Fruit growers cannot find enough drivers for spraying, mowing and mulching between narrow rows. A young farm-machinery firm needs its first tracked robot tractors working in customers' orchards. The machine has no cab and no driver. It must pull and power the implements that growers already own, pass under low branches, and spare wet soil.

It works in dust, mud and summer heat, often far from a workshop. A grower must reach the daily service points without tools. Anyone behind the machine must be able to stop it by hand at either rear corner, or by radio. It must also stop by itself for a person in its path.

This is a mid-priced machine: cheaper than a large tractor, but not a light toy. The maker is a plate and sheet-metal welding shop with a small machine room. It has no money for moulds or press dies, and its lathe swings about 300 mm.

| Need | Target or limit |
|---|---|
| Volume | 20 a year |
| Width | 1.65 m at most |
| Length, lower links level | 4.0 m at most |
| Height, hitch stowed | 1.8 m at most |
| Mass, tanks empty | 2.5 t at most |
| Mean ground pressure, tanks full, no implement | 35 kPa at most |
| Clearance between the tracks | 200 mm at least |
| Top speed | 8 km/h |
| Drawbar pull | 16 kN |
| Work between fills, at 25 kW mean output | 6 h at least |
| Implement hitch | ISO 730 category 2N; 1,000 kg implement; 12 kN at the link ends; full lift in 3 s |
| Power take-off | ISO 500 type 1, 540 rpm, 800 N m |
| Drawbar | ISO 6489-3 category 2 |
| Air temperature | up to 45 °C |

The designer's answer:

## What the orchard asks

Three load cases size the machine.

- **Pulling.** 16 kN at the drawbar plus about 2.3 kN of rolling resistance, shared by two tracks.
- **Driving an implement.** 800 N m at 540 rpm is 800 × 56.5 = 45 kW at the shaft.
- **Carrying.** 1,000 kg on the links brings the machine to about 3.3 t. On rough ground one track may carry it all.

Coordinates below run y to the rear and z up from the ground.

## Choosing the power path and the track shape

| Choice | Taken | Rejected, and why |
|---|---|---|
| Energy | 70 kW diesel | Battery: 6 h × 25 kW = 150 kWh, about 1,000 kg at 150 Wh/kg. That is 40% of the mass limit |
| Track drive | A pump and a motor for each track | Gearbox with steering clutches: it steers in jerks and needs a shaft line to each sprocket |
| Sprocket | Raised at the rear, z 440 | At ground level its centre would be near z 219, and the 240 mm gearbox flange would hang to z 99, in the mud |
| Body | Welded sheet | Moulded panels: 20 sets a year cannot pay for moulds |

The raised sprocket has a price: the track wraps it by only 60°, so about two of its 12 teeth work at once.

## Spreading 2.3 tonnes on soft soil

The track lies flat from the front idler at y −747 to the rear idler at y 880, 1,627 mm. At 250 mm wide, the pressure is 2,340 × 9.81 / (2 × 1.627 × 0.25) = 28 kPa. A 200 mm track would miss the limit with 35.3 kPa, and the implement raises 28 to 40 kPa, so I keep 250.

Two 120 × 120 × 12.5 tubes join the track frames to the main frame. With 3.3 t on one track and an even share, each tube takes 16.2 kN at 350 mm from the frame side: 5.7 kN m on about 153 cm³, or 37 MPa. A raised implement hangs far behind both tubes and loads the rear one well above that share. The link ends lie at y 1,500, and I take the implement's centre of mass 600 mm behind them. With the tubes at y −235 and 200, its 1,000 kg then puts 9.8 × 2,335 / 435 = 52.6 kN on the rear one. Half the machine's weight makes that 64.1 kN, or 22.4 kN m. A 100 × 100 × 6 tube, with about 62 cm³, would bear 362 MPa, and S355 yields at 355 even without jolts. I double the load for jolts, which puts 44.9 kN m and 293 MPa on the heavier tube; how hard the jolts really are is to be tested. The front tube is pulled up with half as much, and is cut from the same section.

## Pull, speed and a track that must not jump

The sprocket's pitch radius is 12 × 96 / 2π = 183 mm. The pulling case needs 18.3 kN / 2 × 0.183 = 1.7 kN m a side. The drive is rated at 2.5 kN m and peaks at 5 kN m, from a 42 cm³ motor on a 25:1 hub gearbox.

Each pump section gives 46 cm³ × 2,300 rpm = 106 l/min. That turns the motor at 2,520 rpm and drives 7.0 km/h. For 8 km/h it must turn at 2,894 rpm, so the motor's smaller displacement may be 36.6 cm³ at most, before leakage.

In reverse, rated torque pulls the front idler back with 2 × 13.6 = 27 kN. A coil spring of 26 mm wire holds it with 32 kN. Beyond that the fork slides 15 mm to a stop and frees 30 mm of track. The track needs about 39 mm to ride over the teeth, so the stop is what prevents a jump.

All twelve rollers and idlers share one bearing set: two 30207 tapered bearings in oil, behind metal face seals.

## Lifting and turning the implement

With the links level, 12 kN at 750 mm becomes 12 × 750 / 293 = 30.7 kN in the lift rods, and 30.7 × 0.296 = 9.1 kN m at the rockshaft. Two 63 mm cylinders at 180 bar push 112 kN. Their shortest lever, at full lift, is 132 mm, which gives 14.9 kN m. The 11 cm³ gear pump delivers 25 l/min and fills their 1.06 l in about 2.5 s.

Each lower link is 25.4 × 90 mm bar. At its lift pin, 6 kN × 450 mm gives 80 MPa.

The power take-off has its own loop. Through a 4:1 gearbox its 45 cm³ motor turns at 2,160 rpm and needs 97 l/min of the pump's 106. At 200 N m it works at about 280 bar; it is rated for 420.

## Keeping cool under a closed nose

A pusher fan draws air past the battery and control box, and blows it through the radiator and out under the nose. Baffles keep hot air from circling back. Two oil coolers with electric fans sit behind the side grilles. At full load and 45 °C I estimate oil near 80 °C and coolant near 105 °C, still to be tested.

## Pieces a plate shop can make

| Family | Material | Process, and what it asks |
|---|---|---|
| Main frame, pod floors, track frames | S355 | Laser or plasma cut, some bent, welded; axle holes reamed in line after welding |
| Cross tubes | S355 hollow section | Sawn |
| Body skins | DC01, 1.9 mm; the dome's aluminium, 2 mm | Laser cut, bent or rolled, welded; single curves only |
| Tanks | S235, 3.04 mm | Laser cut, bent, welded |
| Sprockets | C45 | Plasma cut, teeth hardened, bored on the mill; at 414 mm they are too big for the lathe, as is the 404 mm pump plate |
| Rollers, axles | C45 | Turned |
| Idlers | Ductile iron | Sand cast; the 360 mm front one is bored on the mill, as the lathe is too small |
| Ballast | Cast iron | Sand cast |
| Hitch pins | 42CrMo4 | Turned, quenched and tempered |
| Roof skin | Polycarbonate, 2 mm | Cut to shape; satellite signals pass through it |

Engine, pumps, motors, gearboxes, tracks, cylinders, ball ends, hooks and electronics are bought, except for our own valve driver board.

## Hoses, cables and stopping

The pressure hoses to the tracks are DN19, which carries 106 l/min at about 6 m/s. Hoses and looms that go through the frame do so in trimmed windows and grommets. The scanners, encoders, tank gauges and the coils of pumps and valve block have cables to sockets in one control box.

Three laser scanners, four stop buttons, a radio stop and a switch under the dome feed a safety relay. It cuts the supply to pump controls and valves, so the pumps centre and spring brakes close. It also stops the engine. A buffered converter keeps the computers alive during cranking. The nose has a stop button on each side, as a person caught on one side cannot reach the other; the two are wired in series.

## Building it and reaching the engine

The track units are built up on the bench, bolted to the cross tubes and then fitted with their rubber tracks. Engine, coupling and pumps are joined on the bench and lowered in as one. Cooling, tanks, hitch and electrics follow, then the pods, nose, dome and hood.

For daily service the hood opens with a quarter-turn latch. Two knobs free the dome, which slides back 20 mm off its hook and lifts away. A worn sprocket comes off with its gearbox in place.

## Checked against the brief

| Target | Verdict |
|---|---|
| Volume | Met: no moulds or press dies, only casting patterns |
| Width | Met: 1,490 mm |
| Length | Met: 3,590 mm |
| Height | Met: 1,450 mm at the roof; the stowed top link reaches 1,605, or 1,718 at its longest |
| Mass | Met by estimate: 2,240 kg; to be weighed |
| Ground pressure | Met: 28 kPa |
| Clearance | Met: 240 mm under the frame, about 230 mm at the bolt heads beside the tracks |
| 8 km/h | Not shown yet: the motors' fast step must be ordered below 36.6 cm³, with room for leakage |
| 16 kN pull | Torque met; grip to be tested, as it needs 16 / 23.0 = 0.70 of the weight. If the tracks slip, ballast must be added: the 260 kg left under the mass limit would bring 0.63 |
| 6 h of work | Not certain: 58 l less 7 l below the outlet and 3 l of air leaves 48 l, which at 250 g/kWh gives 6.4 h. The margin is thin, so fuel use is to be tested; above 267 g/kWh the tank must grow |
| Hitch | Span 683 mm, as category 2N asks. Lift met by calculation: 14.9 kN m against 9.1; lift in 2.5 s before leakage. Carrying 1,000 kg over rough ground met for yield only: the rear cross tube bears 293 MPa against 355 with the load doubled for jolts; to be tested. Fatigue of its welds to the frame sides must be worked out before release |
| Power take-off | Type 1 stub with six splines; 800 N m met by calculation; 540 rpm under full load to be tested, as pump and motor together may leak only 8%. Beyond that it needs a larger pump |
| Drawbar | Met: 33 mm hole, 356 mm behind the shaft end |
| 45 °C | To be tested against the engine maker's coolant limit; if it runs hotter, radiator or fan must grow |
| Dust and mud | Face seals, chaff screen and gasketed control box fitted; their life is to be tested |
| Service without tools | Met for engine, radiator screen and fillers; the rockshaft's nipples need a grease gun, so their interval must be longer than a day |
| Stopping | Rear buttons and radio stop fitted. The buttons sit nearly 0.6 m ahead of the tracks' rear ends; if a hand can't reach them past an implement, they must move back. Detection of people to be tested, after working out the stopping distance against the scanners' range |
| Cost | Not costed; the bought units must be priced first |

I accept these trade-offs:

- Full power take-off load leaves little of the 70 kW for travel, so full pull and full shaft power do not come together.
- Only two sprocket teeth share the load.
- The dome is welded of aluminium, which dents more easily than steel. In steel it would weigh about 20 kg, a real lift for one person every day; in aluminium it weighs about 8 kg. The switch under the dome hardly senses aluminium, so a steel plug is pressed into the tab above it.

design.py (build123d, millimetres) builds the pieces and their assembly, and ends with product, the parts list, where each made piece names the folder of its shop programs. Its other words: bodies: what moves as one, the first standing still; joins: how the copies of a body hold; joints: a tree, each at 0 in the pose drawn; stops: copies that meet at the end of a range; loops: pins that close a linkage; couples: gears, screws, belts and cables; rolls: how it runs on the floor; springs: their two ends; cables: drawn only; order: each copy with the way it comes from, and how far; show: about six seconds of the product at work; along: threaded on before the wire is fixed; carries: the load of its use; yearly: how many are made in a year; spec: the ratings, loads, sizes and flows of such a product; drives: what moves each axis; tools: tool points with their payload. Part 1 of 6:

FILE: design.py
"""Tracked orchard robot tractor: diesel engine, hydrostatic track drives, three-point hitch and power take-off.

The nose points to -y. Side -1 is the tractor's right, side +1 its left.
"""

from functools import cache
from math import acos, atan2, cos, degrees, dist, pi, radians, sin, tan

from build123d import *


SIDES = (-1, 1)
RIGHT, LEFT, FORE, AFT, DOWN, UP = (-1, 0, 0), (1, 0, 0), (0, -1, 0), (0, 1, 0), (0, 0, -1), (0, 0, 1)

# Stock sheet and plate
SKIN, SHEET, LIGHT, MEDIUM, STOUT, PLATE, HEAVY, PAD, SLAB = 1.9, 3.04, 4.76, 6.35, 7.94, 9.53, 12.7, 19.05, 25.4
SKIN_BEND = 3
CLEAR = {3: 3.4, 4: 4.5, 5: 5.5, 6: 6.6, 8: 9, 10: 11, 12: 13.5, 14: 15.5, 16: 17.5, 24: 26}
PITCH = {3: 0.5, 4: 0.7, 5: 0.8, 6: 1, 8: 1.25, 10: 1.5, 12: 1.75, 14: 2, 16: 2}

# Rubber track
TRACK_X, TRACK_WIDTH, TRACK_PITCH, TRACK_LINKS = 620, 250, 96, 46
CARCASS, LUG_HEIGHT, HORN_HEIGHT, HORN_GAP = 24, 24, 22, 32
TRACK_BED = CARCASS + LUG_HEIGHT

# Running gear, as (y, z)
SPROCKET, SPROCKET_TEETH, SPROCKET_TIP = (575, 440), 12, 207
SPROCKET_ROOT = round(SPROCKET_TEETH * TRACK_PITCH / (2 * pi) - CARCASS / 2, 1)
FRONT_IDLER_R, REAR_IDLER_R, ROLLER_R = 180, 110, 70
FRONT_IDLER, REAR_IDLER = (-747, TRACK_BED + FRONT_IDLER_R), (880, TRACK_BED + REAR_IDLER_R)
ROLLERS = [(-400 + 330 * k, TRACK_BED + ROLLER_R) for k in range(4)]
IDLER_RIM, IDLER_WEB, IDLER_HUB_R, CAST_DRAFT = 28, 18, 60, 3
ROLLER_WAIST_R, ROLLER_WAIST = 46, 82

# Wheel bearings: tapered roller bearings 30207, back to back in oil, with a metal face seal 45 x 72 x 14 outside each
BEARING_BORE, BEARING_OD, BEARING_WIDTH, CONE_WIDTH, CUP_WIDTH, SEAL_WIDTH = 35, 72, 18.25, 17, 15, 14
SLEEVE_OD, SLEEVE_LENGTH, AXLE_COLLAR, WHEEL_BORE, WHEEL_GAP, WHEEL_FLOAT = 45, 23.5, 44, 62, 3, 0.05
# Each cone lies between two shims, picked from 1.0 to 2.0. The inner ones set the wheel's end play to 0.05 to 0.10, which is gauged with
# the cups pressed home and before the sleeves go on; the outer ones make the stack up to the gap between its plates
WHEEL_SHIM = 1.5
CONE_BACK = SLEEVE_LENGTH + WHEEL_SHIM
JOURNAL, BEARING_SEAT = BEARING_BORE - 0.01, BEARING_OD - 0.02  # h6 on the standing axle, M7 in the wheel
SLEEVE_BORE = JOURNAL - 0.05
AXLE_TAP, AXLE_TAP_DEPTH, AXLE_DRILL_DEPTH, AXLE_SHORT, OIL_WAY, OIL_HOLE = 16, 44, 50, 0.5, 8, 4
AXLE_FIT, AXLE_FIT_DEPTH, FITTED_SHANK, FITTED_LENGTH = 17, 15, 22, 50  # fitted bolt DIN 609

# Track frame
TRACK_GAP, TRACK_FRAME_FRONT, TRACK_FRAME_BOTTOM, ROOF_LAND = 146, -465, 72, 12
TRACK_OUTSIDE, TRACK_INSIDE = TRACK_X + TRACK_GAP / 2 + PLATE, TRACK_X - TRACK_GAP / 2 - PLATE
COVER_SCREWS = [(640, 170), (640, 265), (130, 265), (-100, 170)]
WINDOW, WINDOW_SIZE = (295, 220), (140, 55)

# Tensioner
# The fork meets its stop when it has freed 30 of track, and the track needs 39 to ride over the sprocket's teeth, so it cannot jump them.
SLIDE_Z, SLIDE_HEIGHT, SLIDE_PLAY, SLIDE_TRAVEL = 269, 132, 1, 15
FORK_GAP, FORK_BACK, FORK_WALLS = TRACK_GAP - 2 * (HEAVY + SLIDE_PLAY), -300, (-555, -300 - HEAVY / 2)
SPRING_WIRE, SPRING_OD, SPRING_COILS, SPRING_FITTED, SPRING_FREE = 26, 130, 13, 470, 575  # 32 kN as fitted, 37 at the stop; the track's rated pull in reverse asks 27
SEAT_THICK, SEAT_SPIGOT, SPRING_WALL_Y, TENSION_ROD = 12, 20, 300, 730
SPRING_FRONT = FORK_BACK + SEAT_THICK

# Travel gearbox: pilot and bolt circles of the bought unit
DRIVE_PILOT, DRIVE_CIRCLE, HUB_PILOT, HUB_CIRCLE, DRIVE_SCREWS, TRAVEL_RATIO = 180, 210, 200, 232, 9, 25
SPROCKET_BORE = HUB_PILOT + 0.1
SAE_A_PILOT, SAE_A_BOLTS, SAE_B_PILOT, SAE_B_BOLTS, SAE_C_PILOT, SAE_C_BOLTS = 82.55, 106.4, 101.6, 146, 127, 181  # SAE J744 two-bolt flanges
SPLINE_B, SPLINE_BB, SPLINE_C = (22, 18), (25, 21), (31.2, 26)  # SAE J744 shafts; each spline is drawn as two flats
SAE_4_PILOT, SAE_4_CIRCLE, SAE_4_OD = 361.95, 381, 404  # SAE J617 flywheel housing

# Main frame
FRAME_IN, FRAME_FRONT, FRAME_BACK, FRAME_BOTTOM, FRAME_WAIST, FRAME_STEP = 260, -1690, 690, 240, 560, -500
FRAME_OUT = FRAME_IN + PLATE
CHIN_Z, CHIN_RISE, BELLY_FRONT = 400, 50, -1350
CROSS_TUBES, CROSS_TUBE_Z, CROSS_TUBE, CROSS_WALL, FLANGE, FLANGE_BOLTS = (-235, 200), 316, 120, 12.5, 190, 144
RAIL_IN, RAIL_FRONT, RAIL_SCREW_X, RAIL_SCREWS, DOME_SCREW_Y = 215, -675, 236, (-400, 40, 470), -600
BEARERS, BEARER_HALF, RADIATOR_BOLT_X = (-1395, -1630), 318, 200
MOUNT_X, MOUNT_HEIGHT, BRACKET, BRACKET_WALL = 195, 40, 100, 12
BELLY_BARS, BELLY_BOLT_X = (80, 770), 200
BELLY_SLOPE = degrees(atan2(CHIN_Z - FRAME_BOTTOM, FRAME_STEP - BELLY_FRONT))
VALVE, VALVE_BOLTS = (60, 460), (200, 70)
CHIN_BAFFLE, CHIN_GROMMET = [(-1308, CHIN_Z), (-1500, CHIN_Z), (-1440, FRAME_WAIST)], (-90, -1385)

# Laser scanners: one under the nose, and one behind each track, outside the hitch. All three scan level, 300 over the ground
SCANNER_Z, SCANNER_SIZE, SCANNER_SCREWS, SCANNER_SKID, SCANNER_WALL = 346, 84, 60, 76, 110
FRONT_SCANNER_Y, REAR_SCANNER, SCANNER_ARM_Z = -1345, (540, 1050), 300

# Engine and cooling
CRANK_Z, FLYWHEEL_Y, ENGINE_FEET, ENGINE_FOOT_Z, ENGINE_FOOT = 640, -540, (-540, -150), -100, 14
ENGINE_TOP, ENGINE_POSTS, FAN_Z, FAN_D = 470, [(x, y) for x in (-95, 95) for y in (-420, -150)], 220, 500
SHIELD_Y, SHIELD_STAND, SHIELD_SCREWS = (-605, -468), 8, (-540, -505)
PUMP_SPIGOT, TRAVEL_PUMP_LENGTH, PTO_PUMP_LENGTH, PUMP_FLANGE = 5, 420, 220, 16
PUMP_SIDE, PUMP_HALF, CRADLE_Y, CRADLE_BOLTS = 58, 86, -132, 56
FILTER_Y, CLEANER_Y, CAN_R, CAN_Z, CAN_BOLTS = -800, -1110, 88, 100, (100, 216)
EXHAUST_X, EXHAUST_D, EXHAUST_BOLTS, EXHAUST_GASKET, LAGGING, DOME_SLIDE = 195, 70, 110, 1, 90, 20
COOLER_SETBACK, COOLER_FACE, COOLER_BOLTS, COOLER_ROW, COOLER_FRAME, COOLER_SEAL = 37.5, 32, (290, 80), 25, (262, 452), 5
# The fan moves 2.2 m3/s through the radiator: 62% of it past coolant, 20% past oil and 18% past charge air. At full load and 45 C the oil sheds 19 kW
# there and in the two coolers after it, and stays near 80 C; the coolant sheds 45 kW at about 105 C.
CORE, RADIATOR_TANK, RADIATOR_HALF, COWL_BACK, COWL_HOLE = (560, 600), 55, 285, 105, FAN_D + 26
COWL_PORT_X, COWL_AIR_Z, COWL_OIL_Z = 262, 1000, (700, 640)
FAN_GUARD_DEPTH, FAN_GUARD_HOLE, GUARD_WIRE, GUARD_PITCH, GUARD_SCREWS = 40, 100, 2, 8, (80, 20)
STAY_Z, STAY_WIDTH = 1252, 30

# Nose
NOSE_FRONT, NOSE_BACK, NOSE_BOTTOM, NOSE_DECK, NOSE_CORNER = -1760, -1090, 455, 1140, 100
NOTCH_WIDTH, NOTCH_TOP, DECK_LAP = 340, 545, 25
SEAM_Y, SEAM_HALF, SEAM_Z, NOSE_TAPER, ROOF_SLOPE = -620, 300, 1334, 2.7, 6.2
DOME_Y, SLITS, SLIT_HEIGHT, SLIT_PITCH, SLIT_Z = -1335, 4, 4, 16, 1175
TAB_LENGTH, TAB_WIDTH, TAB_HOLE = 58, 60, 42
BAFFLE_Y, BAFFLE_FOOT, BAFFLE_OPENING, BAFFLE_GAP = -1446, 458, (275, 1228), 4
ANTENNA, ANTENNA_WINDOW, NOSE_STOP, DOME_SWITCH = (-1395, 1368), 300, (-1230, 1070), (250, -650)
DOME_WALL, DOME_SKIN, TAPE_THICK, TAPE_WIDTH, TAPE_STRIPS = 2, 2, 2, 25, (-880, -1140, -1575)
SWITCH_THREAD, SWITCH_PITCH, SWITCH_LENGTH, SWITCH_GAP = 12, 1, 60, 1.5
ROOF_DEPTH = DOME_SKIN + TAPE_THICK + DOME_WALL

# Hood
HOOD_BACK, HOOD_BACK_HALF, HOOD_BOTTOM, HOOD_GAP, HOOD_OPEN = 530, 267, 1128, 4, 70
HOOD_RIB_Y, HOOD_HINGE_X, HOOD_LATCH = -530, 200, (-420, 1200)
STRUT_X, STRUT_FOOT, STRUT_HEAD = 205, (470, 1010), (120, 1202)

# Pods over the tracks; corners in plan, from the nose rearward
POD_PLAN = [(325, -1108), (640, -890), (686, -745), (606, 430), (272, 527)]
POD_TOP, POD_KNEE, POD_SLOPE, POD_SEAM_Y, POD_SEAM_LAP = 1125, 296, 7, -560, 14
SKIRT = [(-630, 530), (430, 730)]
POD_FLOOR, POD_STEP_Y, POD_LOW_FLOOR, POD_GUSSETS, POD_TABS = 740, -640, 545, (-400, 0, 320), (-350, 200)
GRILLE_COUNT, GRILLE_PITCH, GRILLE_SLOT, GRILLE_START, GRILLE_TOP, GRILLE_BLANK = 15, (16, 28), (7, 20), 82, 1000, (6, 2)
HATCH_IN, HATCH_RIM, HATCH_BACK, HATCH_FRONT, HATCH_GAP = 155, 30, 310, (-535, -605), 2
HATCH_HINGES, HATCH_LATCH_Y, LATCH_REACH, LATCH_HOLE = (-390, 130), -112, 30, 22.5
HINGE_LEAF, HINGE_WIDTH, HINGE_THICK, HINGE_SCREWS, HINGE_AXIS, HATCH_OPEN = 50, 22, 5, (20, 40), 6, 125
FILLER, FILLER_THREAD, FILLER_TOP = (408, 365), 56, 1136
STOP_BUTTON = (40, 950)

# Tanks
TANK_WIDTH, TANK_FRONT, TANK_BACK, TANK_HEIGHT, TANK_BEND = 260, -310, 410, 335, 8
TANK_PORTS, TANK_SKIDS, TANK_BOLT_OUT = [(-45, 45), (70, 160)], (-105, 105), 20
TANK_GAUGE, TANK_BAFFLE_END = (0, 45), 262
TANK_Y, TANK_Z = (TANK_FRONT + TANK_BACK) / 2, POD_FLOOR + LIGHT

# Ballast
BALLAST_THICK, BALLAST_BACK, BALLAST_FRONT, BALLAST_BOTTOM, BALLAST_TOP = 41, -1768, -2030, 338, 578
BALLAST_COUNTS, BALLAST_BOLT, BALLAST_HOLE = (3, 2), (-1920, 440), 20
BEAM, BEAM_SIZE, BEAM_WALL, BEAM_LENGTH = (-1790, 460), 60, 5, 290
HOOK_DROP, HOOK_BACK, HOOK_TOP = 22, -1738, 518

# Hitch and power take-off: ISO 730 category 2N, ISO 500 type 1
HITCH_X, LINK_X, CHEEK_GAP, PIN_HOLE, PIN_D, BALL_HOLE, BALL_GAP, BALL_WIDTH = 215, 128, 27.4, 25, 24.7, 25.5, 53, 51
ROCK, ROCK_D, ROCK_HOUSING, ROCK_BUSH, ROCK_BOLTS, ROCK_FLANGE = (625, 985), 60, 84, 70, 96, 14
ARM_RAM, ARM_TIP, ARM_POSE, ARM_RANGE = 175, 310, -5, (-20, 40)
LINK_PIVOT, RAM_FOOT, LINK_LIFT, LINK_LENGTH, LINK_SPAN, LINK_BALL = (750, 420), (750, 490), 300, 750, 683, 45
LINK_CRANKS, LINK_DEPTH, LINK_BEND, STABILISER = (80, 215, 425, 605), 90, 100, 410
LEVELLING, SPREADING = 25, 20  # each way; a stabiliser's 20 swing its hook 100 sideways, as category 2N asks
TOP_PIVOT, TOP_REST, TOP_DROP, TOP_LEAN, TOP_LINK, TOP_LINK_D, STOW_PIN = (750, 800), 100, 15, 100, 785, 36, 12
PTO_Z, PTO_PILOT, PTO_CIRCLE, PTO_RATIO, PTO_CASE, PTO_NOSE, PTO_STUB = 560, 130, 170, 4, 135, 100, 100
COUPLERS, COUPLER_Z, DRAWBAR_Z, REAR_PLATE_TOP = (-140, -85, 85, 140), 760, 300, 870
DRAWBAR_REACH, DRAWBAR_EYE = 356, 33  # ISO 6489-3 category 2: from the end of the stub to the hole, and the hole for its pin of 30

# Electrics on the tray under the hood
TRAY_MOUNTS, TRAY_Z, TRAY_HALF = (-260, 380), 840, 212
TRAY_TOP = TRAY_Z + MEDIUM
BATTERY_Y, BATTERY_SIZE, BATTERY_RODS, BATTERY_RIM = -395, (353, 175, 190), 192, 14
BOX_Y, BOX_LENGTH, BOX_WIDTH, BOX_HEIGHT, BOX_LIP, GASKET, LID_GAP = 115, 540, 300, 160, 24, 3, 2
SOCKET_COLUMNS, SOCKET_ROWS, SOCKET_THREAD, SOCKET_NOSE = (-110, -55, 0, 55, 110), (55, 110), 24, 26
LOW_SOCKET = (27.5, 25)
SOCKETS = [(x, z) for z in SOCKET_ROWS for x in SOCKET_COLUMNS] + [LOW_SOCKET]
LIP_SCREW, END_SCREWS = 13, (-70, 70)
SIDE_SCREWS = [(x * (BOX_WIDTH / 2 + LIP_SCREW), 120 * k) for x in SIDES for k in range(-2, 3)]
LID_SCREWS = SIDE_SCREWS + [(x, way * (BOX_LENGTH / 2 + LIP_SCREW)) for way in SIDES for x in END_SCREWS]
DIN_RAIL, DIN_RAIL_LENGTH = (-80, 0), 340
COMPUTER, CONTROLLER, UNIT_SCREWS = (65, -135), (65, 5), (130, 80)
BOARD, BOARD_SIZE, BOARD_THICK, BOARD_SCREWS, STANDOFF = (65, 150), (130, 100), 1.6, (120, 90), 10
BOARD_PLUGS = {"supply": (-56, -24), "bus": (-20, -40), "valves": (0, 38)}
RAIL_UNITS = {"Terminal row": (-125, 55, 55), "Converter": (-68, 50, 115), "Network switch": (-18, 40, 100), "Safety relay": (30, 45, 110), "Radio receiver": (78, 40, 90), "Satellite receiver": (125, 45, 90)}  # place, width, height
RETURN_FILTER, FUSE_BOX, ISOLATOR, FLOOR_UNIT_SCREWS = (502, -455), (605, -457), (555, -570), 124  # all three under the left hatch
FLOOR_UNITS = [(RETURN_FILTER, 90), (FUSE_BOX, 90), (ISOLATOR, 0)]  # on the right: fuel filter, horn and fuel pump


# ---- Sketches, features and places that many pieces share


def outline(*corners):
    """A face through corners (u, v); a third number rounds that corner."""
    with BuildSketch() as face:
        Polygon(*[c[:2] for c in corners], align=None)
        for u, v, radius in (c for c in corners if len(c) > 2 and c[2]):
            fillet(face.vertices().sort_by_distance((u, v, 0))[0], radius)
    return face.sketch


def beside(path, by):
    """The open path moved to its left, with mitred corners."""
    ways = [(Vector(*b[:2]) - Vector(*a[:2])).normalized() for a, b in zip(path, path[1:])]
    lefts = [Vector(-way.Y, way.X) for way in ways]
    mitres = [(a + b) / (1 + a.dot(b)) for a, b in zip([lefts[0], *lefts], [*lefts, lefts[-1]])]
    return [(p[0] + m.X * by, p[1] + m.Y * by) for p, m in zip(path, mitres)]


def folded(path, thickness, radius):
    """The section of a bent sheet. It lies to the left of the path, and each bend has that inside radius."""
    lefts = [(b[0] - a[0]) * (c[1] - b[1]) > (b[1] - a[1]) * (c[0] - b[0]) for a, b, c in zip(path, path[1:], path[2:])]
    near = [0, *(radius + thickness * left for left in lefts), 0]
    far = [0, *(radius + thickness * (not left) for left in lefts), 0]
    return outline(*[(*p, r) for p, r in zip(path, near)], *[(*p, r) for p, r in zip(beside(path, thickness), far)][::-1])


def mirrored(half):
    """Corners of one half, followed by those of the other half."""
    return [*half, *[(-c[0], *c[1:]) for c in half[::-1] if c[0]]]


def box_section(size, wall):
    with BuildSketch() as section:
        RectangleRounded(size, size, 2 * wall)
        RectangleRounded(size - 2 * wall, size - 2 * wall, wall, mode=Mode.SUBTRACT)
    return section.sketch


def polar(centre, radius, angle):
    return centre[0] + radius * cos(radians(angle)), centre[1] + radius * sin(radians(angle))


def ring(circle, count, centre=(0, 0), start=0):
    return [polar(centre, circle / 2, start + 360 * k / count) for k in range(count)]


def corners(size, centre=(0, 0)):
    return [(centre[0] + a * size[0] / 2, centre[1] + b * size[1] / 2) for a in SIDES for b in SIDES]


def between(a, b, v):
    """The first coordinate of the line from a to b where its second is v."""
    return a[0] + (b[0] - a[0]) * (v - a[1]) / (b[1] - a[1])


def holes(diameter, *places):
    """Round holes in the sketch that is being drawn."""
    with Locations(*places):
        Circle(diameter / 2, mode=Mode.SUBTRACT)


def window(centre, size, radius):
    """An opening with round corners in the sketch that is being drawn."""
    with Locations(centre):
        RectangleRounded(*size, radius, mode=Mode.SUBTRACT)


def block(x, y, z, radius=0, mode=Mode.ADD):
    """A box from and to along each axis, with its longest edges rounded."""
    solid = Solid.make_box(x[1] - x[0], y[1] - y[0], z[1] - z[0], Plane((x[0], y[0], z[0])))
    add(solid.fillet(radius, solid.edges().sort_by(SortBy.LENGTH)[-4:]) if radius else solid, mode=mode)


def barrel(diameter, start, way, length, mode=Mode.ADD):
    add(Solid.make_cylinder(diameter / 2, length, Plane(start, z_dir=way)), mode=mode)


def bore(diameter, start, way, length):
    barrel(diameter, start, way, length, Mode.SUBTRACT)


def tap(tapped):
    """Tapped holes of a bought unit, each as (diameter, mouth, direction, depth)."""
    for hole in tapped:
        bore(*hole)


def turned(*profile):
    """A body of revolution about Z through (radius, z)."""
    revolve(Plane.XZ * outline(*profile), Axis.Z)


def aim(point, way, across=None):
    """The place whose Z points that way: a screw's head, a nut's free face."""
    return Location(Plane(point, x_dir=across, z_dir=way))


def lengthwise(x, y=0, z=0, angle=0):
    """The place of an upright plate that is drawn in (y, z)."""
    return aim((x, y, z), LEFT, AFT) * Rot(0, 0, angle)


def crosswise(y, x=0, z=0, side=1):
    """The place of an upright plate that is drawn in (x, z)."""
    return aim((x, y, z), (0, -side, 0), (side, 0, 0))


def handed(side):
    """Turns a flat piece of the left side over for the right."""
    return Rot(0, 0 if side > 0 else 180, 0)


def out(side):
    return side, 0, 0


# ---- Standard parts

HEXAGON = {5: (8, 3.5, 4.7), 6: (10, 4, 5.2), 8: (13, 5.3, 6.8), 10: (16, 6.4, 8.4), 12: (18, 7.5, 10.8), 16: (24, 10, 14.8), 24: (36, 15, 21.5)}  # across flats, head, nut
CAP_HEAD = {3: (5.5, 2.5), 4: (7, 3), 5: (8.5, 4), 6: (10, 5), 8: (13, 6), 10: (16, 8), 12: (18, 10), 14: (21, 12), 16: (24, 14)}  # head, key


def hexagon(across_flats, height, start=0, mode=Mode.ADD):
    with BuildSketch(Plane.XY.offset(start)) as section:
        RegularPolygon(across_flats / 2, 6, major_radius=False)
    extrude(section.sketch, height, mode=mode)


@cache
def make_hex_bolt(d, length):
    with BuildPart() as part:
        hexagon(*HEXAGON[d][:2])
        barrel(d, (0, 0, 0), DOWN, length)
    return part.part


@cache
def make_cap_screw(d, length):
    with BuildPart() as part:
        barrel(CAP_HEAD[d][0], (0, 0, 0), UP, d)
        barrel(d, (0, 0, 0), DOWN, length)
        hexagon(CAP_HEAD[d][1], d / 2, d / 2, Mode.SUBTRACT)
    return part.part


@cache
def make_hinge_screw():
    with BuildPart() as part:
        turned((0, 0), (5.6, 0), (2.5, -3.1), (2.5, -10), (0, -10))
        hexagon(3, 2, -2, Mode.SUBTRACT)
    return part.part


@cache
def make_nut(d, nylon=0):
    with BuildPart() as part:
        hexagon(HEXAGON[d][0], HEXAGON[d][2])
        if nylon:
            barrel(0.9 * HEXAGON[d][0], (0, 0, HEXAGON[d][2]), UP, nylon)
        Hole(d / 2)
    return part.part


@cache
def make_panel_nut(d, across_flats):
    with BuildPart() as part:
        hexagon(across_flats, 5)
        Hole(d / 2)
    return part.part


@cache
def make_clinch_nut():
    with BuildPart() as part:
        turned((2.5, -0.9), (3.2, -0.9), (3.2, 0), (4.35, 0), (4.35, 2), (2.5, 2))
    return part.part


@cache
def make_rod(d, length):
    with BuildPart() as part:
        barrel(d, (0, 0, 0), DOWN, length)
    return part.part


@cache
def make_ring(inside, outside, length):
    with BuildPart() as part:
        turned((inside / 2, 0), (outside / 2, 0), (outside / 2, length), (inside / 2, length))
    return part.part


# ---- Track units

TRACK_WHEELS = [(SPROCKET, SPROCKET_ROOT), (FRONT_IDLER, FRONT_IDLER_R), (REAR_IDLER, REAR_IDLER_R)]
TRACK_NORMALS = [atan2(b[1] - a[1], b[0] - a[0]) - acos((ra - rb) / dist(a, b)) for (a, ra), (b, rb) in zip(TRACK_WHEELS, TRACK_WHEELS[1:] + TRACK_WHEELS[:1])]
TRACK_WRAPS = [(TRACK_NORMALS[k] - TRACK_NORMALS[k - 1]) % (2 * pi) for k in range(3)]
TRACK_RUNS = [(dist(a, b) ** 2 - (ra - rb) ** 2) ** 0.5 for (a, ra), (b, rb) in zip(TRACK_WHEELS, TRACK_WHEELS[1:] + TRACK_WHEELS[:1])]
TRACK_LENGTH = sum(TRACK_RUNS) + sum(wrap * (r + CARCASS / 2) for wrap, (_, r) in zip(TRACK_WRAPS, TRACK_WHEELS))


def on_track(along, height):
    """The point so far along the steel cords from where the track meets the sprocket, and so high over its inner face."""
    along %= TRACK_LENGTH
    for k, (centre, radius) in enumerate(TRACK_WHEELS):
        arc = TRACK_WRAPS[k] * (radius + CARCASS / 2)
        if along <= arc + TRACK_RUNS[k] or k == 2:
            normal = degrees(TRACK_NORMALS[k - 1] + TRACK_WRAPS[k] * min(along / arc, 1))
            return polar(polar(centre, radius + height, normal), max(along - arc, 0), normal + 90)
        along -= arc + TRACK_RUNS[k]


def track_loop(height):
    arcs = [[polar(centre, radius + height, degrees(TRACK_NORMALS[k - 1] + TRACK_WRAPS[k] * f)) for f in (0, 0.5, 1)] for k, (centre, radius) in enumerate(TRACK_WHEELS)]
    with BuildSketch() as loop:
        with BuildLine():
            for arc, following in zip(arcs, arcs[1:] + arcs[:1]):
                ThreePointArc(*arc)
                Line(arc[2], following[0])
        make_face()
    return loop.sketch


def track_bar(stations, foot, crown, low, high):
    """A bar across the track through stations (across, along): foot long at height low, crown long at height high."""
    shape = [(-foot / 2, low), (foot / 2, low), (crown / 2, high), (-crown / 2, high)]
    return Solid.make_loft([Wire.make_polygon([(*on_track(along + s, h), across) for s, h in shape]) for across, along in stations], ruled=True)


@cache
def make_track():
    """Staggered chevron bars outside, a pair of guide horns inside, and a sprocket hole right through, to each link."""
    links, edge = [k * TRACK_LENGTH / TRACK_LINKS for k in range(TRACK_LINKS)], TRACK_WIDTH / 2
    with BuildPart() as part:
        with BuildSketch():
            add(track_loop(CARCASS))
            add(track_loop(0), mode=Mode.SUBTRACT)
        extrude(amount=edge, both=True)
        add([track_bar([(-15, s), (15, s)], 50, 42, -8, CARCASS + 4) for s in links], mode=Mode.SUBTRACT)
        bars = [track_bar([(side * u, s + (side + 1) * TRACK_PITCH / 4 - lag) for u, lag in ((HORN_GAP / 2, -21), (60, 14), (edge, 36))], 40, 26, CARCASS - 1, TRACK_BED) for s in links for side in SIDES]
        horns = [track_bar([(side * u, s + TRACK_PITCH / 2) for u in (HORN_GAP / 2, HORN_GAP / 2 + 20)], 36, 16, 4, -HORN_HEIGHT) for s in links for side in SIDES]
        add(bars + horns)
    return part.part


@cache
def make_sprocket():
    """The teeth reach through the track and drive its steel cores; the bore sits on the hub's pilot."""
    step = 360 / SPROCKET_TEETH
    tooth = [(SPROCKET_ROOT, -6.2), (SPROCKET_TIP, -2.2), (SPROCKET_TIP, 2.2), (SPROCKET_ROOT, 6.2)]
    with BuildPart() as part:
        with BuildSketch() as face:
            Circle(SPROCKET_ROOT)
            for k in range(SPROCKET_TEETH):
                Polygon(polar((0, 0), SPROCKET_ROOT - 20, k * step), *[polar((0, 0), r - 0.5 * (r < SPROCKET_TIP), k * step + a) for r, a in tooth], align=None)
            fillet([v for v in face.vertices() if Vector(v).length < SPROCKET_ROOT + 1], 9)
            holes(SPROCKET_BORE, (0, 0))
            holes(CLEAR[14], *ring(HUB_CIRCLE, DRIVE_SCREWS))
        extrude(amount=SLAB / 2, both=True)
    return part.part


def seat_depth(gap):
    """From a wheel's middle to the inner face of a bearing's cup, between plates that far apart."""
    return gap / 2 - CONE_BACK - BEARING_WIDTH - WHEEL_FLOAT


def wheel_bore(gap):
    """The bore of a wheel from one face to the other: two bearing seats with a lead-in each."""
    half, seat = gap / 2 - WHEEL_GAP, seat_depth(gap)
    upper = [(BEARING_SEAT / 2 + 1, half), (BEARING_SEAT / 2, half - 1), (BEARING_SEAT / 2, seat), (WHEEL_BORE / 2, seat)]
    return upper + [(r, -z) for r, z in upper[::-1]]


def roller_profile():
    half = TRACK_GAP / 2 - WHEEL_GAP
    upper = [(ROLLER_WAIST_R, ROLLER_WAIST / 2), (ROLLER_R, ROLLER_WAIST / 2), (ROLLER_R, half - 3), (ROLLER_R - 3, half)]
    return [(r, -z) for r, z in upper[::-1]] + upper + wheel_bore(TRACK_GAP)


@cache
def make_roller():
    """Two treads that run on the rubber on either side of the guide horns."""
    with BuildPart() as part:
        turned(*roller_profile())
    return part.part


def idler_outside(radius, half, stock=0):
    """The cast outline of an idler from one hub face to the other, drafted from its middle."""
    lean, rim, web = tan(radians(CAST_DRAFT)), IDLER_RIM / 2, IDLER_WEB / 2
    upper = [(radius - rim * lean, rim, 3), (radius - 22, rim, 6), (radius - 30, web, 6), (IDLER_HUB_R, web, 10), (IDLER_HUB_R - (half + stock - web) * lean, half + stock)]
    return [(r, -z, *rest) for r, z, *rest in upper[::-1]] + [(radius, 0)] + upper


def idler(radius, gap):
    with BuildPart() as part:
        turned(*idler_outside(radius, gap / 2 - WHEEL_GAP), *wheel_bore(gap))
    return part.part


@cache
def make_front_idler():
    return idler(FRONT_IDLER_R, FORK_GAP)


@cache
def make_rear_idler():
    return idler(REAR_IDLER_R, TRACK_GAP)


def axle_profile(gap):
    """One journal, from its end to the collar. The axle is a little short, so that its bolts clamp sleeves, shims and inner rings."""
    half, seat, r = gap / 2 - AXLE_SHORT, gap / 2 - CONE_BACK - CONE_WIDTH - WHEEL_SHIM, JOURNAL / 2
    return [(r - 1, half), (r, half - 1), (r, seat), (AXLE_COLLAR / 2, seat)]


def axle(gap):
    """The shanks of its two bolts sit in it and in the plates. The wheel's oil goes in through the axle, and the bolts plug it."""
    half, core = axle_profile(gap)[0][1], AXLE_TAP - PITCH[AXLE_TAP]
    upper = [(0, half), *axle_profile(gap)]
    with BuildPart() as part:
        turned(*[(r, -z) for r, z in upper], *upper[::-1])
        for side in SIDES:
            for diameter, depth in ((core, AXLE_DRILL_DEPTH), (AXLE_TAP, AXLE_TAP_DEPTH), (AXLE_FIT, AXLE_FIT_DEPTH)):
                bore(diameter, (0, 0, side * half), (0, 0, -side), depth)
            add(Solid.make_cone(core / 2, 0, core / 2 * tan(radians(20)), Plane((0, 0, side * (half - AXLE_DRILL_DEPTH)), z_dir=(0, 0, -side))), mode=Mode.SUBTRACT)
        Hole(OIL_WAY / 2)
        bore(OIL_HOLE, (0, 0, 0), LEFT, AXLE_COLLAR)
    return part.part


@cache
def make_wheel_axle():
    return axle(TRACK_GAP)


@cache
def make_idler_axle():
    return axle(FORK_GAP)


@cache
def make_seal_sleeve():
    with BuildPart() as part:
        turned((SLEEVE_BORE / 2, 0), (SLEEVE_OD / 2, 0), (SLEEVE_OD / 2, SLEEVE_LENGTH - 1), (SLEEVE_OD / 2 - 1, SLEEVE_LENGTH), (SLEEVE_BORE / 2, SLEEVE_LENGTH))
    return part.part


@cache
def make_fitted_bolt():
    with BuildPart() as part:
        hexagon(*HEXAGON[AXLE_TAP][:2])
        barrel(AXLE_FIT - 0.02, (0, 0, 0), DOWN, FITTED_SHANK)
        barrel(AXLE_TAP, (0, 0, 0), DOWN, FITTED_LENGTH)
    return part.part


def track_plate_foot():
    """The lower edge that both side plates share, from the front round the rear idler."""
    y, z = REAR_IDLER
    return [(TRACK_FRAME_FRONT, TRACK_FRAME_BOTTOM, 25), (y + 15, TRACK_FRAME_BOTTOM, 40), (y + 75, z + 15, 50)]


@cache
def make_outer_plate():
    """It stands proud of the track frame's roof right up to its front end, for the 7 mm fillet that takes the front idler's load."""
    top = SLIDE_Z + SLIDE_HEIGHT / 2 + SLIDE_PLAY + PLATE + ROOF_LAND
    with BuildPart() as part:
        with BuildSketch():
            add(outline(*track_plate_foot(), (715, 372, 70), (560, 378, 70), (420, 318, 60), (350, top, 40), (TRACK_FRAME_FRONT, top, 3)))
            holes(AXLE_FIT, *ROLLERS, REAR_IDLER)
            holes(8, *COVER_SCREWS)
            window((WINDOW[0] + 60, WINDOW[1] + 10), (WINDOW_SIZE[0] + 140, WINDOW_SIZE[1] + 35), 20)
        extrude(amount=PLATE / 2, both=True)
    return part.part


@cache
def make_inner_plate():
    """It rises round the travel gearbox, and takes the pads for the cross tubes."""
    y, z = SPROCKET
    with BuildPart() as part:
        with BuildSketch():
            add(outline(*track_plate_foot(), (y + 78, z + 140, 130), (y - 70, z + 140, 130), (y - 260, 418, 80), (TRACK_FRAME_FRONT, 418, 40)))
            holes(AXLE_FIT, *ROLLERS, REAR_IDLER)
            holes(DRIVE_PILOT + 0.4, SPROCKET)
            holes(CLEAR[14], *ring(DRIVE_CIRCLE, DRIVE_SCREWS, SPROCKET, 90))
        extrude(amount=PLATE / 2, both=True)
    return part.part


@cache
def make_drive_doubler():
    """Welded to the inner plate and the rear pad, it keeps the sprocket square under the track's pull."""
    (y, z), front = SPROCKET, CROSS_TUBES[1] + FLANGE / 2
    with BuildPart() as part:
        with BuildSketch():
            add(outline((front, 195, 10), (y + 345, 195, 20), (y + 73, z + 130, 120), (y - 66, z + 130, 120), (y - 256, 408, 40), (front, 408, 8)))
            holes(DRIVE_PILOT + 0.4, SPROCKET)
            holes(CLEAR[14], *ring(DRIVE_CIRCLE, DRIVE_SCREWS, SPROCKET, 90))
        extrude(amount=HEAVY / 2, both=True)
    return part.part


@cache
def make_track_cover():
    with BuildPart() as part:
        with BuildSketch():
            add(outline((-150, 142, 10), (670, 142, 20), (670, 295, 20), (110, 295, 30), (-150, 205, 15)))
            window(WINDOW, WINDOW_SIZE, 8)
            holes(CLEAR[8], *COVER_SCREWS)
        extrude(amount=LIGHT / 2, both=True)
    return part.part


def flat_bar(length, width, thickness, diameter=0, places=()):
    with BuildPart() as part:
        with BuildSketch():
            Rectangle(length, width)
            if places:
                holes(diameter, *places)
        extrude(amount=thickness / 2, both=True)
    return part.part


TRACK_ROOF_LENGTH, SHELF_LENGTH = SPRING_WALL_Y + 32 - TRACK_FRAME_FRONT, 260


@cache
def make_track_roof():
    return flat_bar(TRACK_GAP, TRACK_ROOF_LENGTH, PLATE)


@cache
def make_slide_shelf():
    return flat_bar(TRACK_GAP, SHELF_LENGTH, PLATE)


@cache
def make_spring_wall():
    return flat_bar(TRACK_GAP, SLIDE_HEIGHT + 2 * SLIDE_PLAY, PAD, 25, [(0, 0)])


@cache
def make_track_pad():
    with BuildPart() as part:
        with BuildSketch():
            RectangleRounded(FLANGE, FLANGE, 20)
            holes(16, *corners((FLANGE_BOLTS, FLANGE_BOLTS)))
        extrude(amount=PAD / 2, both=True)
    return part.part


@cache
def make_fork_arm():
    """Its tail slides between roof and shelf. Two nuts on the rod are its stops, so the recoil stays the same as the track is tightened."""
    (y, z), low, high = FRONT_IDLER, SLIDE_Z - SLIDE_HEIGHT / 2, SLIDE_Z + SLIDE_HEIGHT / 2
    with BuildPart() as part:
        with BuildSketch():
            add(outline((y - 42, z - 40, 30), (y + 50, z - 40, 30), (y + 110, low, 30), (FORK_BACK, low, 5), (FORK_BACK, high, 5), (y + 170, high, 40), (y - 42, z + 34, 30)))
            holes(AXLE_FIT, FRONT_IDLER)
        extrude(amount=HEAVY / 2, both=True)
    return part.part


@cache
def make_fork_wall():
    return flat_bar(FORK_GAP, SLIDE_HEIGHT - 20, HEAVY, CLEAR[24], [(0, 0)])


SPRING_ID = SPRING_OD - 2 * SPRING_WIRE
SEAT_PROFILE = [(12.5, 0), (SPRING_OD / 2, 0), (SPRING_OD / 2, SEAT_THICK), (SPRING_ID / 2 - 1, SEAT_THICK), (SPRING_ID / 2 - 1, SEAT_THICK + SEAT_SPIGOT - 3), (SPRING_ID / 2 - 4, SEAT_THICK + SEAT_SPIGOT), (12.5, SEAT_THICK + SEAT_SPIGOT)]


@cache
def make_spring_seat():
    with BuildPart() as part:
        turned(*SEAT_PROFILE)
    return part.part


@cache
def make_recoil_spring():
    return make_ring(SPRING_ID, SPRING_OD, SPRING_FITTED)


# The travel gearbox is drawn about the sprocket's middle, with Z outward.
# Its hub ends 30 short of the outer plate, so the sprocket slides off it and lifts out with the gearbox in place.
SPINDLE_FACE, SPINDLE_PILOT, HUB_END = -TRACK_GAP / 2, 24, TRACK_GAP / 2 - 30
MOTOR_FACE = SPINDLE_FACE - SPINDLE_PILOT
SPINDLE_TAPS = [(14, (*p, SPINDLE_FACE), UP, 24) for p in ring(DRIVE_CIRCLE, DRIVE_SCREWS, start=90)] + [(12, (s * SAE_B_BOLTS / 2, 0, MOTOR_FACE), UP, 24) for s in SIDES]
HUB_TAPS = [(14, (*p, -SLAB / 2), DOWN, 18) for p in ring(HUB_CIRCLE, DRIVE_SCREWS)]
INPUT_BORE, TRAVEL_SUN = 40, 115.9


@cache
def make_gearbox_spindle():
    with BuildPart() as part:
        turned((SAE_B_PILOT / 2, MOTOR_FACE), (DRIVE_PILOT / 2, MOTOR_FACE), (DRIVE_PILOT / 2, SPINDLE_FACE), (120, SPINDLE_FACE), (120, SPINDLE_FACE + 24), (65, SPINDLE_FACE + 24), (65, -20),
               (70, -20), (70, -10), (65, -10), (65, 10), (INPUT_BORE / 2, 10), (INPUT_BORE / 2, MOTOR_FACE + 10), (SAE_B_PILOT / 2, MOTOR_FACE + 10))
        tap(SPINDLE_TAPS)
    return part.part


@cache
def make_gearbox_hub():
    back, r = SPINDLE_FACE + 25, HUB_PILOT / 2
    with BuildPart() as part:
        turned((65.05, back), (r, back), (r, -SLAB / 2 - 18), (132, -SLAB / 2 - 18), (132, -SLAB / 2), (r, -SLAB / 2), (r, HUB_END - 6), (r - 6, HUB_END), (0, HUB_END), (0, HUB_END - 14), (INPUT_BORE / 2, HUB_END - 14), (INPUT_BORE / 2, 10.1),
               (65.05, 10.1), (65.05, -9.9), (70.1, -9.9), (70.1, -20.1), (65.05, -20.1))
        tap(HUB_TAPS)
    return part.part


@cache
def make_sun_shaft(length):
    """A gearbox's input, from the floor of the motor's pilot inward."""
    with BuildPart() as part:
        barrel(INPUT_BORE - 0.1, (0, 0, 0), UP, length)
        extrude(spline_section(SPLINE_B, 0.05), 32, mode=Mode.SUBTRACT)
    return part.part


def spline_section(spline, play=0):
    diameter, flats = spline
    with BuildSketch() as section:
        Circle(diameter / 2 + play)
        Rectangle(flats + 2 * play, 2 * diameter, mode=Mode.INTERSECT)
    return section.sketch


def two_bolt_flange(pilot, bolts, screw):
    """An SAE flange below z = 0, with its pilot above."""
    with BuildSketch() as face:
        Circle(pilot / 2 + 9)
        SlotCenterToCenter(bolts, 2.4 * screw)
        holes(CLEAR[screw], (-bolts / 2, 0), (bolts / 2, 0))
    extrude(face.sketch, -PUMP_FLANGE)
    barrel(pilot - 0.05, (0, 0, 0), UP, 9)


MOTOR_LENGTH, MOTOR_TOP = 190, 72
MOTOR_PORTS = {"drain": 70, "brake": 105, "encoder": 135, "shift": 165}


@cache
def make_piston_motor_case():
    """The shaft points along Z. Ports A and B lie in the end cap; case drain, brake, shift and the encoder's plug on top."""
    with BuildPart() as part:
        two_bolt_flange(SAE_B_PILOT, SAE_B_BOLTS, 12)
        barrel(116, (0, 0, -PUMP_FLANGE), DOWN, 125)
        block((-58, 58), (-62, 62), (-MOTOR_LENGTH, -140), 12)
        for back in MOTOR_PORTS.values():
            barrel(20, (0, MOTOR_TOP, -back), FORE, 20)
        bore(25.1, (0, 0, 9), DOWN, 40)
        bore(90.2, (0, 0, -31), DOWN, 100.2)
    return part.part


@cache
def make_piston_motor_rotor():
    with BuildPart() as part:
        barrel(90, (0, 0, -31.1), DOWN, 100)
        barrel(25, (0, 0, 9.9), DOWN, 42)
        extrude(Plane.XY.offset(9) * spline_section(SPLINE_B), 31)
    return part.part


# ---- Main frame

RAIL_Z = POD_TOP - SKIN - PLATE
RAIL_BACK, TOWER_BACK, TOWER_TOP = HOOD_BACK - 10, FRAME_BACK + 20, ROCK[1] + 80
REAR_PLATE_IN, FLOOR_Z = FRAME_BACK - HEAVY, FRAME_BOTTOM + 10
TUBE_HALF = TRACK_INSIDE - 2 * PAD
FRAME_WINDOWS = {"pod": ((-395, 900), (130, 280)), "tank": ((60, 965), (600, 170)), "motor": ((430, 520), (170, 270)), "pump": ((-315, 520), (250, 200))}
SENSOR_HOLE, LOOM_HOLE, RAM_HOSE_HOLE = (590, 800), (462, 970), (HITCH_X, 565)
GROMMET_HOLE, GROMMET_LIP, TRIMMED = 50, 3, ("pod", "motor")
CLIPS, CLIP_REACH, CLIP_STAND = [((-470, 590), 90), ((-1230, 530), 180)], 22, 15


@cache
def make_frame_side():
    """Low beside the engine, tall behind it. The rockshaft drops into the keyhole at the rear; the round hole at the front end is a lifting point."""
    with BuildPart() as part:
        with BuildSketch():
            add(outline((FRAME_FRONT, CHIN_Z + CHIN_RISE), (FRAME_FRONT + 120, CHIN_Z), (BELLY_FRONT, CHIN_Z), (FRAME_STEP, FRAME_BOTTOM), (TOWER_BACK, FRAME_BOTTOM, 20), (TOWER_BACK, TOWER_TOP, 20), (HOOD_BACK, TOWER_TOP, 10),
                        (HOOD_BACK, RAIL_Z), (FRAME_STEP, RAIL_Z), (FRAME_STEP, FRAME_WAIST, 40), (FRAME_FRONT, FRAME_WAIST)))
            for centre, size in FRAME_WINDOWS.values():
                window(centre, size, 30)
            for y in CROSS_TUBES:
                window((y, CROSS_TUBE_Z), (CROSS_TUBE + 0.4, CROSS_TUBE + 0.4), 2 * CROSS_WALL + 0.2)
            holes(ROCK_HOUSING + 0.4, ROCK)
            with Locations(ROCK):
                Rectangle(ROCK_D + 2, 100, align=(Align.CENTER, Align.MIN), mode=Mode.SUBTRACT)
            holes(10, *corners((ROCK_BOLTS, ROCK_BOLTS), ROCK))
            holes(CLEAR[10], *corners(VALVE_BOLTS, VALVE))
            holes(50, (FRAME_FRONT + 110, FRAME_WAIST - 60))
            holes(GROMMET_HOLE, SENSOR_HOLE, LOOM_HOLE)
            holes(6, *[polar(centre, CLIP_REACH, angle) for centre, angle in CLIPS])
        extrude(amount=PLATE / 2, both=True)
    return part.part


def make_grommet(plate):
    hole, lip, half = GROMMET_HOLE / 2, GROMMET_HOLE / 2 + GROMMET_LIP, plate / 2
    upper = [(hole, half), (lip, half), (lip - 1, half + GROMMET_LIP), (hole - 7, half + GROMMET_LIP)]
    with BuildPart() as part:
        turned(*upper, *[(r, -z) for r, z in upper[::-1]])
    return part.part


def make_edge_trim(name):
    """A strip that grips the edge of a window through which hoses and looms run."""
    width, height = FRAME_WINDOWS[name][1]
    with BuildPart() as part:
        with BuildSketch():
            RectangleRounded(width + 20, height + 20, 40)
            window((0, 0), (width - 6, height - 6), 27)
        extrude(amount=PLATE / 2 + 2.5, both=True)
        with BuildSketch():
            RectangleRounded(width + 30, height + 30, 40)
            window((0, 0), (width, height), 30)
        extrude(amount=PLATE / 2, both=True, mode=Mode.SUBTRACT)
    return part.part


@cache
def make_cable_clip():
    """The cable runs along Y, and the screw sits on X."""
    with BuildPart() as part:
        block((-6, CLIP_REACH + 8), (-7, 7), (0, 2))
        block((-6, 6), (-7, 7), (0, CLIP_STAND))
        barrel(12, (0, -7, CLIP_STAND), AFT, 14)
        bore(6.1, (0, -7, CLIP_STAND), AFT, 14)
        bore(CLEAR[6], (CLIP_REACH, 0, 0), UP, 2)
    return part.part


@cache
def make_frame_floor():
    """The charge filter's can is changed through the window."""
    with BuildPart() as part:
        with BuildSketch():
            Rectangle(2 * FRAME_IN, REAR_PLATE_IN - FRAME_STEP)
            holes(30, *corners((400, 1000)))
            window((-170, -104), (140, 280), 30)
        extrude(amount=LIGHT / 2, both=True)
    return part.part


@cache
def make_front_plate():
    with BuildPart() as part:
        extrude(outline(*mirrored([(BEAM_LENGTH / 2 + 15, CHIN_Z + 10), (FRAME_IN, CHIN_Z + CHIN_RISE + 5), (FRAME_IN, FRAME_WAIST - 10)])), HEAVY / 2, both=True)
    return part.part


@cache
def make_rear_plate():
    with BuildPart() as part:
        with BuildSketch():
            add(outline(*mirrored([(FRAME_IN, FRAME_BOTTOM + 5), (FRAME_IN, REAR_PLATE_TOP)])))
            holes(PTO_PILOT + 0.4, (0, PTO_Z))
            holes(CLEAR[12], *ring(PTO_CIRCLE, 6, (0, PTO_Z)))
            holes(24.5, *[(x, COUPLER_Z) for x in COUPLERS])
            holes(GROMMET_HOLE, *mirrored([RAM_HOSE_HOLE]))
        extrude(amount=HEAVY / 2, both=True)
    return part.part


@cache
def make_cross_tube():
    with BuildPart() as part:
        extrude(box_section(CROSS_TUBE, CROSS_WALL), TUBE_HALF, both=True)
    return part.part


@cache
def make_tube_flange():
    with BuildPart() as part:
        with BuildSketch():
            RectangleRounded(FLANGE, FLANGE, 20)
            holes(CLEAR[16] + 0.5, *corners((FLANGE_BOLTS, FLANGE_BOLTS)))
            holes(10, (0, -30))
        extrude(amount=PAD / 2, both=True)
    return part.part


@cache
def make_top_rail():
    """The large hole in front takes the dome's switch, on the right."""
    with BuildPart() as part:
        with BuildSketch():
            add(outline((RAIL_IN, RAIL_FRONT, 10), (FRAME_OUT + 6, RAIL_FRONT, 10), (FRAME_OUT + 6, RAIL_BACK), (RAIL_IN, RAIL_BACK)))
            holes(8, *[(RAIL_SCREW_X, y) for y in (DOME_SCREW_Y, *RAIL_SCREWS)])
            holes(SWITCH_THREAD, DOME_SWITCH)
        extrude(amount=PLATE / 2, both=True)
    return part.part


HOOD_AXIS = (HOOD_BACK + HINGE_AXIS, POD_TOP + 0.5)


@cache
def make_bulkhead():
    """Closes the bay at the rear, and carries the hood's hinges."""
    with BuildPart() as part:
        extrude(Plane.YZ * folded([(HOOD_BACK - LIGHT, POD_TOP - SKIN), (HOOD_BACK - LIGHT, REAR_PLATE_TOP - 12), (REAR_PLATE_IN, REAR_PLATE_TOP - 12)], LIGHT, 10), FRAME_IN, both=True)
        tap([(5, (side * HOOD_HINGE_X, HOOD_BACK, HOOD_AXIS[1] - far), FORE, LIGHT) for side in SIDES for far in HINGE_SCREWS])
    return part.part


@cache
def make_mount_bracket():
    """A length of angle steel; a rubber mount screws into its level leg."""
    with BuildPart() as part:
        extrude(outline((0, 0), (BRACKET, 0), (BRACKET, BRACKET_WALL), (BRACKET_WALL, BRACKET_WALL), (BRACKET_WALL, BRACKET), (0, BRACKET)), BRACKET / 2, both=True)
        tap([(12, (FRAME_IN - MOUNT_X, 0, 0), AFT, BRACKET_WALL)])
    return part.part

def nose_half(y):
    return SEAM_HALF + (SEAM_Y - y) * tan(radians(NOSE_TAPER))


def nose_tab_x(y):
    return nose_half(y) - (SKIN + TAB_HOLE) / cos(radians(NOSE_TAPER))


@cache
def make_nose_bearer():
    """Both bearers take the nose in their slots; the rear one also carries the radiator, and the front one its stays."""
    near, far = (nose_tab_x(y) for y in BEARERS)
    with BuildPart() as part:
        with BuildSketch():
            RectangleRounded(2 * BEARER_HALF, 90, 10)
            with Locations(*mirrored([((near + far) / 2, 0)])):
                SlotCenterToCenter(far - near, 9.6, mode=Mode.SUBTRACT)
            holes(CLEAR[10], *mirrored([(RADIATOR_BOLT_X, 0)]))
        extrude(amount=PLATE / 2, both=True)
    return part.part


@cache
def make_belly_bar():
    return flat_bar(2 * FRAME_IN, 60, HEAVY, 10, mirrored([(BELLY_BOLT_X, 0)]))


@cache
def make_chin_baffle():
    """Shuts the frame under the radiator, and turns its hot air forward, away from the fan's intake and the scanner."""
    (back, low), knee, (y, z) = CHIN_BAFFLE
    with BuildPart() as part:
        extrude(Plane.YZ * folded([(y, z), knee, (back, low)], LIGHT, 10), FRAME_IN, both=True)
        for diameter, p in [(GROMMET_HOLE, CHIN_GROMMET)] + [(34, p) for p in mirrored([(RADIATOR_BOLT_X, BEARERS[0])])]:
            bore(diameter, (*p, low), UP, LIGHT)
    return part.part


@cache
def make_scanner_guard():
    """Carries a scanner on its wall, and shields it from stumps. It is drawn from the scanner's back, which looks along -Y."""
    with BuildPart() as part:
        extrude(Plane.YZ * folded([(0, CHIN_Z - SCANNER_Z), (0, -SCANNER_SKID), (-SCANNER_SIZE - 20, -SCANNER_SKID)], MEDIUM, 11), SCANNER_WALL / 2, both=True)
        for x, _ in ring(SCANNER_SCREWS, 2):
            bore(CLEAR[6], (x, 0, 0), AFT, MEDIUM)
    return part.part


@cache
def make_scanner_arm():
    """Reaches from the drive doubler round the inner edge of the track, and holds a scanner's guard behind it."""
    root, inside, wall, tip = TRACK_INSIDE - HEAVY, TRACK_X - TRACK_WIDTH / 2 - 18, REAR_SCANNER[1] - MEDIUM, REAR_SCANNER[0] + SCANNER_WALL / 2
    with BuildPart() as part:
        extrude(outline((root, 715), (root, 825), (inside, 845, 20), (inside, wall - 36, 15), (tip, wall - 26, 8), (tip, wall), (inside - 35, wall, 20), (inside - 65, wall - 45, 40), (inside - 65, 800, 60), (inside, 715, 30)),
                HEAVY / 2, both=True)
    return part.part


@cache
def make_belly_plate():
    """Guards the sump, which drains through the hole."""
    with BuildPart() as part:
        with BuildSketch():
            add(outline(*mirrored([(FRAME_OUT, BELLY_BARS[0] - 40, 15), (FRAME_OUT, BELLY_BARS[1] + 70, 15)])))
            holes(CLEAR[10], *[(side * BELLY_BOLT_X, y) for side in SIDES for y in BELLY_BARS])
            holes(70, (0, 450))
        extrude(amount=LIGHT / 2, both=True)
    return part.part


def pod_half(y):
    return between(POD_PLAN[2], POD_PLAN[3], y)


POD_TAPER = degrees(atan2(POD_PLAN[2][0] - POD_PLAN[3][0], POD_PLAN[3][1] - POD_PLAN[2][1]))
GRILLE_ANGLE = degrees(atan2(POD_PLAN[1][1] - POD_PLAN[0][1], POD_PLAN[1][0] - POD_PLAN[0][0]))
POD_TAB_HOLES = [(pod_half(y) - (SKIN + TAB_HOLE) / cos(radians(POD_TAPER)), y) for y in POD_TABS]
GRILLE_MIDDLE = (GRILLE_START + (GRILLE_COUNT - 1) * GRILLE_PITCH[0] / 2, GRILLE_TOP - (GRILLE_COUNT - 1) * GRILLE_PITCH[1] / 2)
COOLER = polar(polar(POD_PLAN[0], GRILLE_MIDDLE[0], GRILLE_ANGLE), COOLER_SETBACK, GRILLE_ANGLE + 90)
COOLER_HOLES = [polar(polar(COOLER, u, GRILLE_ANGLE), v, GRILLE_ANGLE + 90) for u, v in corners(COOLER_BOLTS, (0, COOLER_ROW))]
TANK_HOLES = [(FILLER[0] + x, y) for x in TANK_SKIDS for y in (TANK_FRONT - TANK_BOLT_OUT, TANK_BACK + TANK_BOLT_OUT)]
FLOOR_UNIT_HOLES = [p for centre, angle in FLOOR_UNITS for p in ring(FLOOR_UNIT_SCREWS, 2, centre, angle)]


@cache
def make_left_pod_floor():
    """The mudguard over the track. It carries the tank, whose drain reaches through it, and steps down in front for the oil cooler."""
    edge, tip = beside(POD_PLAN, 8), NOSE_BACK + 10
    step = [(between(*edge[2:4], POD_STEP_Y + 22), y) for y in (POD_STEP_Y - 16, POD_STEP_Y + 22)]
    with BuildPart() as part:
        extrude(Plane.YZ * folded([(HOOD_BACK, POD_FLOOR), (POD_STEP_Y, POD_FLOOR), (POD_STEP_Y, POD_LOW_FLOOR), (NOSE_BACK, POD_LOW_FLOOR)], MEDIUM, 10), TRACK_OUTSIDE, both=True)
        extrude(outline((FRAME_OUT, tip), (between(*edge[:2], tip), tip), *edge[1:3], *step, edge[3], (FRAME_OUT, edge[4][1] - 1)), POD_TOP, mode=Mode.INTERSECT)
        for p in POD_TAB_HOLES:
            bore(CLEAR[8] + 1, (*p, POD_FLOOR), DOWN, MEDIUM)
        bore(70, (*FILLER, POD_FLOOR), DOWN, MEDIUM)
        tap([(6, (*p, POD_FLOOR), DOWN, MEDIUM) for p in TANK_HOLES + FLOOR_UNIT_HOLES])
        tap([(6, (*p, POD_LOW_FLOOR), DOWN, MEDIUM) for p in COOLER_HOLES])
    return part.part


@cache
def make_right_pod_floor():
    return mirror(make_left_pod_floor(), Plane.YZ)
